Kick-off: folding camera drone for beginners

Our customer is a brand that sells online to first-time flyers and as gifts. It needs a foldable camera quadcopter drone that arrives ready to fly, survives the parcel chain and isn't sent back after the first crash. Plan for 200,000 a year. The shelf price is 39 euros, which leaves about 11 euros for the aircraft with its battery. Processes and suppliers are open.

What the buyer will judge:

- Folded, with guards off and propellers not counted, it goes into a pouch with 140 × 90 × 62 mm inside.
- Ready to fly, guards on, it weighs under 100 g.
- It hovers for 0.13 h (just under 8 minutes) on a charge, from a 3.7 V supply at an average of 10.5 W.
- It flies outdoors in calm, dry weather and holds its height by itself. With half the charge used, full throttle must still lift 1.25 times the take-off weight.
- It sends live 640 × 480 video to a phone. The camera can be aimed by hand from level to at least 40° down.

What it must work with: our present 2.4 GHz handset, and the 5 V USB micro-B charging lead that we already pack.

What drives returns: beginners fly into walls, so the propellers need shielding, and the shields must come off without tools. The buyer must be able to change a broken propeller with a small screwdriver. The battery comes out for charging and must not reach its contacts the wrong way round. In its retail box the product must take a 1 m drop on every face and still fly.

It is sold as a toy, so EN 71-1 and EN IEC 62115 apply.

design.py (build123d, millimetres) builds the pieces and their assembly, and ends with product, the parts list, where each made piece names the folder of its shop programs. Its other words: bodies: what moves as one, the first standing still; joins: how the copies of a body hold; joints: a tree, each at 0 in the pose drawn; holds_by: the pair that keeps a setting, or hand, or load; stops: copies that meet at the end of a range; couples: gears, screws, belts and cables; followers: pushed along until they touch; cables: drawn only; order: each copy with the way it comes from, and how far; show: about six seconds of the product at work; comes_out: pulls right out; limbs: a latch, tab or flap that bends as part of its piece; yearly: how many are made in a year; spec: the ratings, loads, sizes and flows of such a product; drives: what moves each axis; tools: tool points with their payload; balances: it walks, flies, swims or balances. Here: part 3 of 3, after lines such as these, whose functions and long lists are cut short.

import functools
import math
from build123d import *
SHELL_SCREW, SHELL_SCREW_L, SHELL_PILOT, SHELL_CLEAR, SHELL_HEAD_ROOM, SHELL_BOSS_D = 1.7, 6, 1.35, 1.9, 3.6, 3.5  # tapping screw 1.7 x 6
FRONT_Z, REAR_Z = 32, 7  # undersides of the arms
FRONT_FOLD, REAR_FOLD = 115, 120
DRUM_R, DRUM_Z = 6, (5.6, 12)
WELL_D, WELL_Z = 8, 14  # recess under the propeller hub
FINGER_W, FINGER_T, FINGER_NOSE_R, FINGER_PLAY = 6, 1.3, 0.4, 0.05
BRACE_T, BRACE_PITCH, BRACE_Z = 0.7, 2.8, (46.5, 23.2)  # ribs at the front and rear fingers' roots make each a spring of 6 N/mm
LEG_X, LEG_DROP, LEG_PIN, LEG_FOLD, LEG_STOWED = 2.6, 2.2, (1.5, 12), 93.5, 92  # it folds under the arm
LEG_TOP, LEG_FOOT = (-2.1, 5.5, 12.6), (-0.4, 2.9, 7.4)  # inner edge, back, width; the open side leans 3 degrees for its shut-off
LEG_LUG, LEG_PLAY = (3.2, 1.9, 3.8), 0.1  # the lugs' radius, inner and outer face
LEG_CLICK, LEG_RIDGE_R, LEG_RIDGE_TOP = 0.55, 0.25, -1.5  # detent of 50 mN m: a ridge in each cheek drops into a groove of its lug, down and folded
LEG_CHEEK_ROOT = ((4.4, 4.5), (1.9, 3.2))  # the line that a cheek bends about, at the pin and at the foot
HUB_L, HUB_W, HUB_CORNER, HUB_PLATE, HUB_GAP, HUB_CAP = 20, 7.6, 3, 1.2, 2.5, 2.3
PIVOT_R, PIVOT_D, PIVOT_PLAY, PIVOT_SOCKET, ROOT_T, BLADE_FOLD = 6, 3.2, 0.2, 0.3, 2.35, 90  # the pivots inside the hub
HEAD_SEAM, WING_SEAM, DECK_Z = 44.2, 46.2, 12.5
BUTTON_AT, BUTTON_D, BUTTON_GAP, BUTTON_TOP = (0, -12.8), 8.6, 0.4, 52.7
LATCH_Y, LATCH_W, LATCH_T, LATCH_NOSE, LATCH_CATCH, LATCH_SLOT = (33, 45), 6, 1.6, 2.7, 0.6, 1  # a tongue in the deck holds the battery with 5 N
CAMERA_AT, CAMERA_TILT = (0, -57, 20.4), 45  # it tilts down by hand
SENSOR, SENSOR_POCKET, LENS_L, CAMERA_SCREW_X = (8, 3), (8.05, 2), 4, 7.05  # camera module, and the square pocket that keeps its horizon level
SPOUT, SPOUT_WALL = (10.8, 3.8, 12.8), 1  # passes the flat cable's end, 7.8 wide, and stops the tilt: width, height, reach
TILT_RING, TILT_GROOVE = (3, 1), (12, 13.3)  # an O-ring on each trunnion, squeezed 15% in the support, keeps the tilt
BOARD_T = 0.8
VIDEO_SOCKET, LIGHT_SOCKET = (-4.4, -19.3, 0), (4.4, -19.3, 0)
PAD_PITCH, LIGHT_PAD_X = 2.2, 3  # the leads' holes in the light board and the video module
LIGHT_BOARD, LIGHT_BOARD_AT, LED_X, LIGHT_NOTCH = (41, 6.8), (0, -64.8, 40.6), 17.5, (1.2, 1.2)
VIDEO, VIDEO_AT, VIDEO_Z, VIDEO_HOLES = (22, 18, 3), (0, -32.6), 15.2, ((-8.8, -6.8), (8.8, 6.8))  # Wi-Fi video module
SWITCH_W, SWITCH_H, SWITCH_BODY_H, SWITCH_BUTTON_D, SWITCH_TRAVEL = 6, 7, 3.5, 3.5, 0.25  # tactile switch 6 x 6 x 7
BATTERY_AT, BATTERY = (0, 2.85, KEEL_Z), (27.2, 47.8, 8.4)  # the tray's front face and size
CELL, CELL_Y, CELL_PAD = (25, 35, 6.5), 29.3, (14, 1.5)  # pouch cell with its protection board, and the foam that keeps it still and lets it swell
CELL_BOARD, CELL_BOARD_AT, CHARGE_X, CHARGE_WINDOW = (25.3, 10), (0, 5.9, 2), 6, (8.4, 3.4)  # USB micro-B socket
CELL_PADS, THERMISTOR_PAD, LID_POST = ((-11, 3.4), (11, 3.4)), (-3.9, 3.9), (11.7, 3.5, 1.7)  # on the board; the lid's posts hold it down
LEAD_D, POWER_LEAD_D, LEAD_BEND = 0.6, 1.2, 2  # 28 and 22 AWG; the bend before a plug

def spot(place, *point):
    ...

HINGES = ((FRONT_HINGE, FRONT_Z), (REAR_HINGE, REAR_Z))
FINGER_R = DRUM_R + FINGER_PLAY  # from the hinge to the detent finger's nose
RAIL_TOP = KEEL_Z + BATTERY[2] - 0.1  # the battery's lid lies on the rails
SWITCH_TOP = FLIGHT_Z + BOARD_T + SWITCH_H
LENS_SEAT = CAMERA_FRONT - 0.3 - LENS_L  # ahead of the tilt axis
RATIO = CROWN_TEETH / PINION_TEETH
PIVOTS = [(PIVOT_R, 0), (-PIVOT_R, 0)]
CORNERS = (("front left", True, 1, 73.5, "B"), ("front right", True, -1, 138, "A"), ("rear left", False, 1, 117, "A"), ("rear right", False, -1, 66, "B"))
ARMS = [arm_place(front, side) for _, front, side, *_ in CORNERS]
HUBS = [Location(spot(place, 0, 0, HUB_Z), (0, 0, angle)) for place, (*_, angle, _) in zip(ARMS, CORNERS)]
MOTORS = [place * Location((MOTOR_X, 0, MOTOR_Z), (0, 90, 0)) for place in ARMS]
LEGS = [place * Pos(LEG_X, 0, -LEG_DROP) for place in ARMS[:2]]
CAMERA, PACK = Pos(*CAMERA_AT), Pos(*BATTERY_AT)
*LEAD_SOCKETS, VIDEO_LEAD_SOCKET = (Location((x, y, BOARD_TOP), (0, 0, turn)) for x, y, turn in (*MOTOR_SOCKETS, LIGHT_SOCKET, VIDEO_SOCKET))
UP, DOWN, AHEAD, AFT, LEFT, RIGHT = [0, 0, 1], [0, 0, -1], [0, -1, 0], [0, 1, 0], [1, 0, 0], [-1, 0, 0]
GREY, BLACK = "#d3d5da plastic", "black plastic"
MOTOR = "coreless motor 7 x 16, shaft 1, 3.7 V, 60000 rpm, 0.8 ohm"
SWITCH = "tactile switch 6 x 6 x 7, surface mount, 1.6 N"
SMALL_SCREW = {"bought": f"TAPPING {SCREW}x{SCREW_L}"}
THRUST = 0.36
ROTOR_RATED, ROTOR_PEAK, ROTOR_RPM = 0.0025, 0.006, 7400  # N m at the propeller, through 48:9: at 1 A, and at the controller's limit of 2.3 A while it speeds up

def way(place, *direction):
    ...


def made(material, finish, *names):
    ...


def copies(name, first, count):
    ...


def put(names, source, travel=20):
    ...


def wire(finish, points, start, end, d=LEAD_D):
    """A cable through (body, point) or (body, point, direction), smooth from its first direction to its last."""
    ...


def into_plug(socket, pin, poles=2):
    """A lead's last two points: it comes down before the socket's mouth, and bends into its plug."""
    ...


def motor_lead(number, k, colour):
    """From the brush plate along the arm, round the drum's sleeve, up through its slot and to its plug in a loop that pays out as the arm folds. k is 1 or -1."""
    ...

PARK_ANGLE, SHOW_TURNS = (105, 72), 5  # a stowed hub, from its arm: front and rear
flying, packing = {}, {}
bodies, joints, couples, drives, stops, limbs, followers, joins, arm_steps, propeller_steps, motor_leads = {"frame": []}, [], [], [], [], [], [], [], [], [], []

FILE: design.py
for number, (name, front, side, angle, hand) in enumerate(CORNERS):
    n, place = number + 1, ARMS[number]
    arm_copy, cover = f"{name.capitalize()} arm-1", f"Front arm cover-{n}" if front else f"Rear arm cover-{n - 2}"
    cover_screws, bushes, hub_screws = copies("Cover screw", 3 * n - 2, 3), copies("Rotor bush", 2 * n - 1, 2), copies("Hub screw", 2 * n - 1, 2)
    blades = copies(f"Propeller blade {hand}", 1 if front else 3, 2)
    can, pad, motor_shaft_copy, pinion_copy, crown, shaft, base, cap, guard_copy = (f"{piece}-{n}" for piece in (
        "Motor can", "Motor pad", "Motor shaft", "Motor pinion", "Crown gear", "Rotor shaft", "Propeller hub base", "Propeller hub cap", "Propeller guard"))
    outward, across = way(place, 1, 0, 0), way(place, 0, 1, 0)
    (hx, hy), z = HINGES[not front]
    fold, rotor, motor = FRONT_FOLD if front else REAR_FOLD, f"{name} rotor", f"{name} motor"

    bodies[f"{name} arm"] = [arm_copy, cover, *cover_screws, *bushes, can, pad, guard_copy]
    bodies[rotor] = [shaft, crown, base, cap, *hub_screws]
    bodies[motor] = [motor_shaft_copy, pinion_copy]
    # Before an arm folds, the leg is turned up, the hub set across the arm, and both blades laid toward the hinge.
    heading = math.degrees(math.atan2(outward[1], outward[0]))
    parked = round((heading + side * PARK_ANGLE[not front] - angle + 90) % 180 - 90, 1)
    lay = math.copysign(BLADE_FOLD - 1, math.sin(math.radians(angle + parked - heading)))
    stowed = {f"front {name.split()[1]} leg": LEG_STOWED, rotor: parked, f"{name} blade 1": lay, f"{name} blade 2": -lay}
    turns = SHOW_TURNS * (360 if hand == "A" else -360)
    flying[rotor] = turns + parked
    packing.update({joint: value for joint, value in stowed.items() if joint != rotor})
    joints += [{"name": f"{name} arm", "type": "hinge", "on": "frame", "moves": f"{name} arm", "at": [side * hx, hy, z + sum(DRUM_Z) / 2], "axis": [0, 0, side if front else -side], "range": [0, fold],
                "after": stowed, "holds_by": ["Upper shell-1", arm_copy], "lifted": True},
               {"name": rotor, "type": "hinge", "on": f"{name} arm", "moves": rotor, "at": spot(place, 0, 0, WELL_Z), "axis": UP},
               {"name": motor, "type": "hinge", "on": f"{name} arm", "moves": motor, "at": spot(MOTORS[number], 0, 0, 0), "axis": outward}]
    stops += [{"joint": f"{name} arm", "at": at, "between": [arm_copy, "Lower shell-1" if front else "Upper shell-1"]} for at in (0, fold)]
    couples.append({"follows": motor, "drive": rotor, "ratio": RATIO, "between": [pinion_copy, crown]})
    drives.append({"joint": rotor, "by": [can, motor_shaft_copy], "rated": ROTOR_RATED, "peak": ROTOR_PEAK, "speed": 6 * ROTOR_RPM, "brake": False})
    for k, blade in enumerate(blades):
        pivot = f"{name} blade {k + 1}"
        bodies[pivot] = [blade]
        joints.append({"name": pivot, "type": "hinge", "on": rotor, "moves": pivot, "at": spot(HUBS[number], *PIVOTS[k], HUB_PLATE + HUB_GAP / 2), "axis": UP, "range": [-BLADE_FOLD, BLADE_FOLD]})
        stops += [{"joint": pivot, "at": at, "between": [blade, base]} for at in (-BLADE_FOLD, BLADE_FOLD)]
    # The detent finger bends under its brace
    nose, tip, root = hx - FINGER_R, z + DRUM_Z[0], BRACE_Z[not front] + (1 if front else 0)
    limbs.append({"name": f"{name} detent", "of": "Upper shell-1", "box": [[min(side * (nose - 2.7), side * (nose + 0.3)), hy - FINGER_W / 2 - 0.5, tip], [max(side * (nose - 2.7), side * (nose + 0.3)), hy + FINGER_W / 2 + 0.5, BRACE_Z[not front] - 0.3]],
                  "at": [side * (nose - 1.3), hy, root], "axis": [0, side, 0], "range": [0, 6.5]})
    followers.append({"joint": f"{name} detent", "between": [f"{name} detent", arm_copy], "toward": -1})
    # Gear and hub sit on knurls, and trap the bushes by their flanges. The guard's clip wraps past the pod's widest line, and its tongues lie between pod and cover
    joins += [[bushes[0], arm_copy, "press"], [bushes[1], arm_copy, "press"], [guard_copy, arm_copy, "snap"], [guard_copy, cover, "snap"],
              [pad, can, "glue"], [pinion_copy, motor_shaft_copy, "press"], [crown, shaft, "press"], [base, shaft, "press"]]

    arm_steps += [{"group": motor, "steps": [{"put": [can, motor_shaft_copy]}, put(pinion_copy, outward, 8)]},
                  {"group": f"{name} gear", "steps": [{"put": [shaft]}, put(crown, UP)]}]
    closing = cover
    if front:
        leg_copy, pin, closing = f"Leg-{n}", f"Leg pin-{n}", f"@{name} leg"
        bodies[f"{name} arm"].append(pin)
        bodies[f"{name} leg"] = [leg_copy]
        joints.append({"name": f"{name} leg", "type": "hinge", "on": f"{name} arm", "moves": f"{name} leg", "at": tuple(LEGS[number].position), "axis": across, "range": [0, LEG_FOLD],
                       "holds_by": [leg_copy, cover], "lifted": True})
        stops += [{"joint": f"{name} leg", "at": at, "between": [leg_copy, cover]} for at in (0, LEG_FOLD)]
        # Between the two grooves each cheek spreads, and its ridge rides on the lug
        (x0, y0), (x1, y1) = LEG_CHEEK_ROOT
        for k, flank in enumerate((1, -1), 1):
            cheek, (near, far) = f"{name} leg cheek {k}", sorted((flank * (LEG_LUG[2] - LEG_CLICK - 0.3), flank * LEG_TOP[2]))
            limbs.append({"name": cheek, "of": leg_copy, "box": [[-LEG_DROP - 0.5, near, -FRONT_Z], [x0, far, LEG_DROP + 0.5]], "at": spot(LEGS[number], x0, flank * y0, 0),
                          "axis": way(place, flank * (x1 - x0), y1 - y0, flank * (LEG_DROP - FRONT_Z)), "range": [0, 8]})
            followers.append({"joint": cheek, "between": [cheek, cover], "toward": -1})
        joins.append([pin, cover, "press"])
        arm_steps.append({"group": f"{name} leg", "steps": [{"put": [cover]}, put(leg_copy, DOWN, 10), put(pin, across, 16)]})
    # The hub's base is pressed on while the shaft's head can still be backed from below
    arm_steps.append({"group": f"{name} arm", "steps": [{"put": [arm_copy]}, put(bushes[0], UP, 6), put(bushes[1], DOWN, 12), put(f"@{name} gear", DOWN, 26), put(base, UP, 12),
                                                       put(f"@{motor}", DOWN), put(pad, DOWN, 10), put(closing, DOWN, 12), put(cover_screws, DOWN, 16)]})
    propeller_steps += [put(blades, UP, 8), put(cap, UP, 8), put(hub_screws, UP, 10), put(guard_copy, outward, 26)]
    motor_leads += [motor_lead(number, k, colour) for k, colour in zip((1, -1), ("red", "blue") if hand == "B" else ("white", "black"))]

spout_end, socket_y = CAMERA_AT[1] + SPOUT[2], VIDEO_AT[1] - VIDEO[1] / 2 + 2
video_edge = VIDEO_AT[1] + VIDEO[1] / 2 - 1.2
sockets, plugs = [*copies("Lead socket", 1, 5), "Video lead socket-1"], [*copies("Lead plug", 1, 5), "Video lead plug-1"]

# Supply: one rail, 3.7 V from the cell: 3 A in hover, 6 A at full throttle, 9.6 A while all four rotors speed up. The cell gives 10.5 A steadily, and its protection opens at 15 A.
#   Cell with its protection - two leads - battery board - battery socket - battery plug (12 A) - flight board.
#   Charging, with the battery taken out: USB socket, 5 V - charger on the battery board, 200 mA - cell; a third lead comes from the cell's thermistor.
#   3.0 V, 60 mA: regulator on the flight board, for the controller, the inertial sensor, the barometer and the receiver, all on that board.
#   Motors, 1.4 A each at full throttle: low-side MOSFETs Q1 to Q4 with freewheel diodes, by a keyed plug (3 A) and two leads each through arm and hinge drum.
#     The controller reads a shunt under each MOSFET and holds the motor to 2.3 A. One that stays there for 0.5 s is blocked, and all four are turned off.
#   Video module, 3.7 V, 0.25 A: switched by Q5 and Q6, by a keyed plug and three leads, one for its serial line. Camera module: flat cable from the video module.
#   Light board, 3.7 V, 0.03 A: switched by Q7 alone, so that it blinks for pairing and a low cell; a keyed plug and two leads.
#   Power button: SW1, read by the controller. The stop is on the handset, and turns Q1 to Q4 off.
cables = [
    *motor_leads,
    {"d": 0.3, "finish": "amber polyimide", "through": [["camera", spot(CAMERA, 0, SENSOR[1] - LENS_SEAT, 0), AFT], ["camera", (0, spout_end, CAMERA_AT[2]), AFT],
                                                        ["frame", (0, spout_end + 2.4, CAMERA_AT[2] + 3.5), UP], ["frame", (0, socket_y - 0.4, CAMERA_AT[2] + 10), AFT],  # slack for the tilt
                                                        ["frame", (0, socket_y + 1.6, CAMERA_AT[2] + 6), DOWN], ["frame", (0, socket_y, VIDEO_Z + BOARD_T + 1.2), DOWN]]},
    *(wire(colour, [*(("frame", (VIDEO_SOCKET[0] + (pin - 1) * PAD_PITCH, video_edge + y, VIDEO_Z + BOARD_T + z)) for y, z in ((0, 0), (-0.7, 4), (-4, 10), (-1.6, 13.5), (1, 10))),
                    *into_plug(VIDEO_LEAD_SOCKET, pin, 3)], UP, AFT) for pin, colour in enumerate(("red", "black", "yellow"))),
    *(wire(colour, [*(("frame", (LIGHT_PAD_X + (pin - 0.5) * PAD_PITCH, y, z)) for y, z in (LIGHT_BOARD_AT[1:], (-50, 40), (-29, 34))), *into_plug(LEAD_SOCKETS[-1], pin)], AFT, AFT)
      for pin, colour in enumerate(("red", "black"))),
    *(wire(colour, [("battery", spot(PACK, 0.45 * x, CELL_Y - CELL[1] / 2, CELL[2] - 0.5)), ("battery", spot(PACK, x, CELL_BOARD_AT[1] + y, CELL_BOARD_AT[2] + BOARD_T))], [x / 11, -0.4, 0], DOWN, d)
      for (x, y), colour, d in zip((*CELL_PADS, THERMISTOR_PAD), ("red", "black", "white"), (POWER_LEAD_D, POWER_LEAD_D, LEAD_D))),
]

product = {
    "name": "Folding camera quadcopter drone",
    "yearly": 200000,
    "balances": True,
    "pieces": {
        # The mass allows walls of 0.8: impact PP fills them over the shells' length, and takes the crashes
        **made("PP", GREY, "Lower shell", "Upper shell", "Power button", "Left camera support", "Right camera support", "Front arm cover", "Rear arm cover", "Leg", "Battery tray", "Battery lid"),
        **made("ABS", GREY, "Front left arm", "Front right arm", "Rear left arm", "Rear right arm", "Propeller guard"),
        **made("ABS", BLACK, "Camera housing front", "Camera housing back"),
        **made("PA6", BLACK, "Propeller hub base", "Propeller hub cap", "Propeller blade A", "Propeller blade B"),
        **made("PC", "#0a5aa8 plastic", "Light strip"),
        **made("PA6", "white plastic", "Motor pinion"),
        **made("acetal (POM)", "white plastic", "Crown gear"),
        **made("stainless steel 420", "steel", "Rotor shaft"),
        **made("cold-heading steel C10C", "nickel", "Leg pin"),
        **made("FR4", "green", "Flight board", "Light board", "Battery board"),
        **made("foam", "black foam", "Barometer pad", "Barometer cover", "Cell pad", "Motor pad"),
        **{name: SMALL_SCREW for name in ("Board screw", "Video module screw", "Camera screw", "Support screw", "Cover screw")},
        "Hub screw": {**SMALL_SCREW, "finish": "blackened steel"},
        "Shell screw": {"bought": f"TAPPING {SHELL_SCREW}x{SHELL_SCREW_L}"},
        "Camera friction ring": {"bought": f"ORING {TILT_RING[0]}x{TILT_RING[1]}"},
        "Lead socket": {"bought": "Molex Pico-EZmate header 78171-0002, 2 poles, pitch 1.2, 3 A, surface mount", "material": "lcp, brass", "finish": BLACK, "grams": 0.03},
        "Lead plug": {"bought": "Molex Pico-EZmate receptacle 78172-0002, 2 poles, pitch 1.2, 3 A, crimped on its leads", "material": "pbt, phosphor bronze", "finish": BLACK, "grams": 0.02},
        "Video lead socket": {"bought": "Molex Pico-EZmate header 78171-0003, 3 poles, pitch 1.2, 2 A, surface mount", "material": "lcp, brass", "finish": BLACK, "grams": 0.04},
        "Video lead plug": {"bought": "Molex Pico-EZmate receptacle 78172-0003, 3 poles, pitch 1.2, 2 A, crimped on its leads", "material": "pbt, phosphor bronze", "finish": BLACK, "grams": 0.03},
        "Motor can": {"bought": MOTOR, "material": "steel, nickel plated", "finish": "nickel", "grams": 2.5},
        "Motor shaft": {"bought": MOTOR, "material": "stainless steel", "finish": "steel", "grams": 0.15},
        "Rotor bush": {"bought": "flanged sintered bronze bush 1.5 x 3 x 2.5, flange 4 x 0.5, oiled", "material": "sintered bronze", "finish": "bronze", "grams": 0.1},
        "Power switch body": {"bought": SWITCH, "material": "pa6", "finish": BLACK, "grams": 0.25},
        "Power switch plunger": {"bought": SWITCH, "material": "pom", "finish": "grey plastic", "grams": 0.058},
        "Barometer": {"bought": "pressure sensor BMP280, 3 V", "material": "steel lid, laminate", "finish": "steel", "grams": 0.02},
        "Battery plug": {"bought": "blade connector plug, 2 poles 2.8 x 0.8, pitch 3, 12 A, board mount", "material": "pa6, tinned brass", "finish": BLACK, "grams": 0.65},
        "Battery socket": {"bought": "blade connector socket, 2 poles 2.8 x 0.8, pitch 3, 12 A, board mount", "material": "pa6, phosphor bronze", "finish": BLACK, "grams": 0.3},
        "Cell": {"bought": "lithium polymer pouch cell 6.5 x 25 x 35, 3.7 V, 0.42 Ah, 25 C, with protection circuit 15 A and thermistor", "material": "foil pouch, lithium polymer", "finish": "silver foil", "grams": 11},
        "Camera module": {"bought": "camera module 640 x 480 with lens and flat cable 7.8 wide (25 ways, pitch 0.3), 2.8 V 0.1 W", "material": "plastic, glass", "finish": "#2b2560 glass", "grams": 0.5},
        "Video module": {"bought": "Wi-Fi video transmitter board 2.4 GHz with aerial, 3.7 V 0.9 W", "material": "circuit board", "finish": "green", "grams": 1.6},
    },
    "bodies": {**bodies,
               "camera": ["Camera housing front-1", "Camera housing back-1", "Camera module-1", *copies("Camera screw", 1, 2), *copies("Camera friction ring", 1, 2)],
               "button": ["Power button-1", "Power switch plunger-1"],
               "battery": ["Battery tray-1", "Battery lid-1", "Cell-1", "Cell pad-1", "Battery board-1", "Battery socket-1"]},
    "joins": [*joins,
              ["Power switch body-1", "Flight board-1", "solder"], ["Battery plug-1", "Flight board-1", "solder"], ["Barometer-1", "Flight board-1", "solder"],
              ["Power button-1", "Power switch plunger-1", "press"],  # should it come loose, the roof's collar keeps it on
              *([socket, "Flight board-1", "solder"] for socket in sockets), *([plug, socket, "press"] for plug, socket in zip(plugs, sockets)),
              ["Barometer pad-1", "Flight board-1", "glue"], ["Barometer cover-1", "Barometer pad-1", "glue"],  # self-adhesive; the air passes through the collar's sides
              ["Camera module-1", "Camera housing front-1", "glue"], ["Cell pad-1", "Cell-1", "glue"],
              ["Battery lid-1", "Battery tray-1", "weld"],  # ultrasonic; the skirt is drawn as moulded, with the stock that melts
              ["Battery socket-1", "Battery board-1", "solder"]],
    "joints": [*joints,
               {"name": "camera tilt", "type": "hinge", "on": "frame", "moves": "camera", "at": CAMERA_AT, "axis": [1, 0, 0], "range": [0, CAMERA_TILT],
                "holds_by": ["Camera friction ring-1", "Left camera support-1"]},
               {"name": "power button", "type": "slide", "on": "frame", "moves": "button", "at": [*BUTTON_AT, SWITCH_TOP], "axis": DOWN, "range": [0, SWITCH_TRAVEL],
                "holds_by": ["Power switch plunger-1", "Power switch body-1"]},
               {"name": "battery", "type": "slide", "on": "frame", "moves": "battery", "at": [0, BATTERY_AT[1] + BATTERY[1] / 2, RAIL_TOP], "axis": AFT, "range": [0, BATTERY[1] + 2], "comes_out": True,
                "holds_by": ["Lower shell-1", "Battery lid-1"]}],
    "stops": [*stops,
              *({"joint": "camera tilt", "at": at, "between": ["Camera housing back-1", "Lower shell-1"]} for at in (0, CAMERA_TILT)),
              {"joint": "power button", "at": SWITCH_TRAVEL, "between": ["Power switch plunger-1", "Power switch body-1"]},
              {"joint": "battery", "at": 0, "between": ["Battery tray-1", "Lower shell-1"]}],
    "limbs": [*limbs, {"name": "battery latch", "of": "Lower shell-1", "box": [[-LATCH_W / 2 - 0.4, LATCH_Y[0] + 0.3, DECK_Z - 2.5], [LATCH_W / 2 + 0.4, LATCH_Y[1] + 0.4, DECK_Z + 1]],
                       "at": [0, LATCH_Y[0], DECK_Z - 0.3], "axis": [1, 0, 0], "range": [0, 4.5]}],
    "followers": [*followers, {"joint": "battery latch", "between": ["battery latch", "Battery lid-1"], "toward": -1}],
    "couples": couples,
    "drives": drives,
    "tools": [{"on": "Camera module-1", "at": spot(CAMERA, 0, -LENS_SEAT - LENS_L, 0), "payload_kg": 0}],
    "cables": cables,
    "order": [
        *arm_steps,
        {"group": "camera", "steps": [{"put": ["Camera housing front-1"]}, put("Camera module-1", AFT, 14), put("Camera housing back-1", AFT, 12), put(copies("Camera screw", 1, 2), AFT, 12),
                                      put("Camera friction ring-1", LEFT, 6), put("Camera friction ring-2", RIGHT, 6), put("Left camera support-1", LEFT, 8), put("Right camera support-1", RIGHT, 8)]},
        {"group": "flight board", "steps": [{"put": ["Flight board-1"]}, put(["Power switch body-1", "Power switch plunger-1"], UP, 6), put("Battery plug-1", DOWN, 6), put("Barometer-1", UP, 6),
                                            put(sockets, UP, 6), put("Barometer pad-1", UP, 6), put("Barometer cover-1", UP, 6)]},
        {"group": "battery board", "steps": [{"put": ["Battery board-1"]}, put("Battery socket-1", UP, 6)]},
        {"group": "battery", "steps": [{"put": ["Battery tray-1"]}, put("Cell-1", UP, 12), put("Cell pad-1", UP, 6), put("@battery board", UP, 12), put("Battery lid-1", UP, 10)]},
        {"put": ["Lower shell-1"]},
        put("@camera", AHEAD, 36), put(copies("Support screw", 1, 2), UP, 32),
        put("Video module-1", UP, 40), put(copies("Video module screw", 1, 2), UP, 36), put("@flight board", UP, 46), put(copies("Board screw", 1, 4), UP, 36),
        put("Light board-1", UP, 12), put("Light strip-1", UP, 10),
        *(put(f"@{name} arm", UP, 12) for name, *_ in CORNERS),
        put(plugs, UP, 32),
        put("Power button-1", UP, 30), put("Upper shell-1", UP, 42), put(copies("Shell screw", 1, 6), DOWN, 16),
        *propeller_steps,
        put("@battery", AFT, 52),
    ],
    "show": [{"move": {"power button": SWITCH_TRAVEL}, "seconds": 0.2}, {"move": {"power button": 0}, "seconds": 0.2}, {"light": True, "seconds": 0.2},
             {"move": {**flying, "camera tilt": CAMERA_TILT}, "seconds": 3, "steady": True},
             {"move": {**packing, "camera tilt": 0}, "seconds": 0.9},
             {"move": {"front left arm": FRONT_FOLD, "front right arm": FRONT_FOLD}, "seconds": 0.9},
             {"move": {"rear left arm": REAR_FOLD, "rear right arm": REAR_FOLD}, "seconds": 0.9}],
    "spec": {"grams": 84, "volts": 3.7, "watts": 10.5, "run_hours": 0.13, "use": "toy, outdoor", "rpm": ROTOR_RPM,
             "loads": [{"on": hub, "newtons": THRUST, "way": UP} for hub in copies("Propeller hub base", 1, 4)]},
}
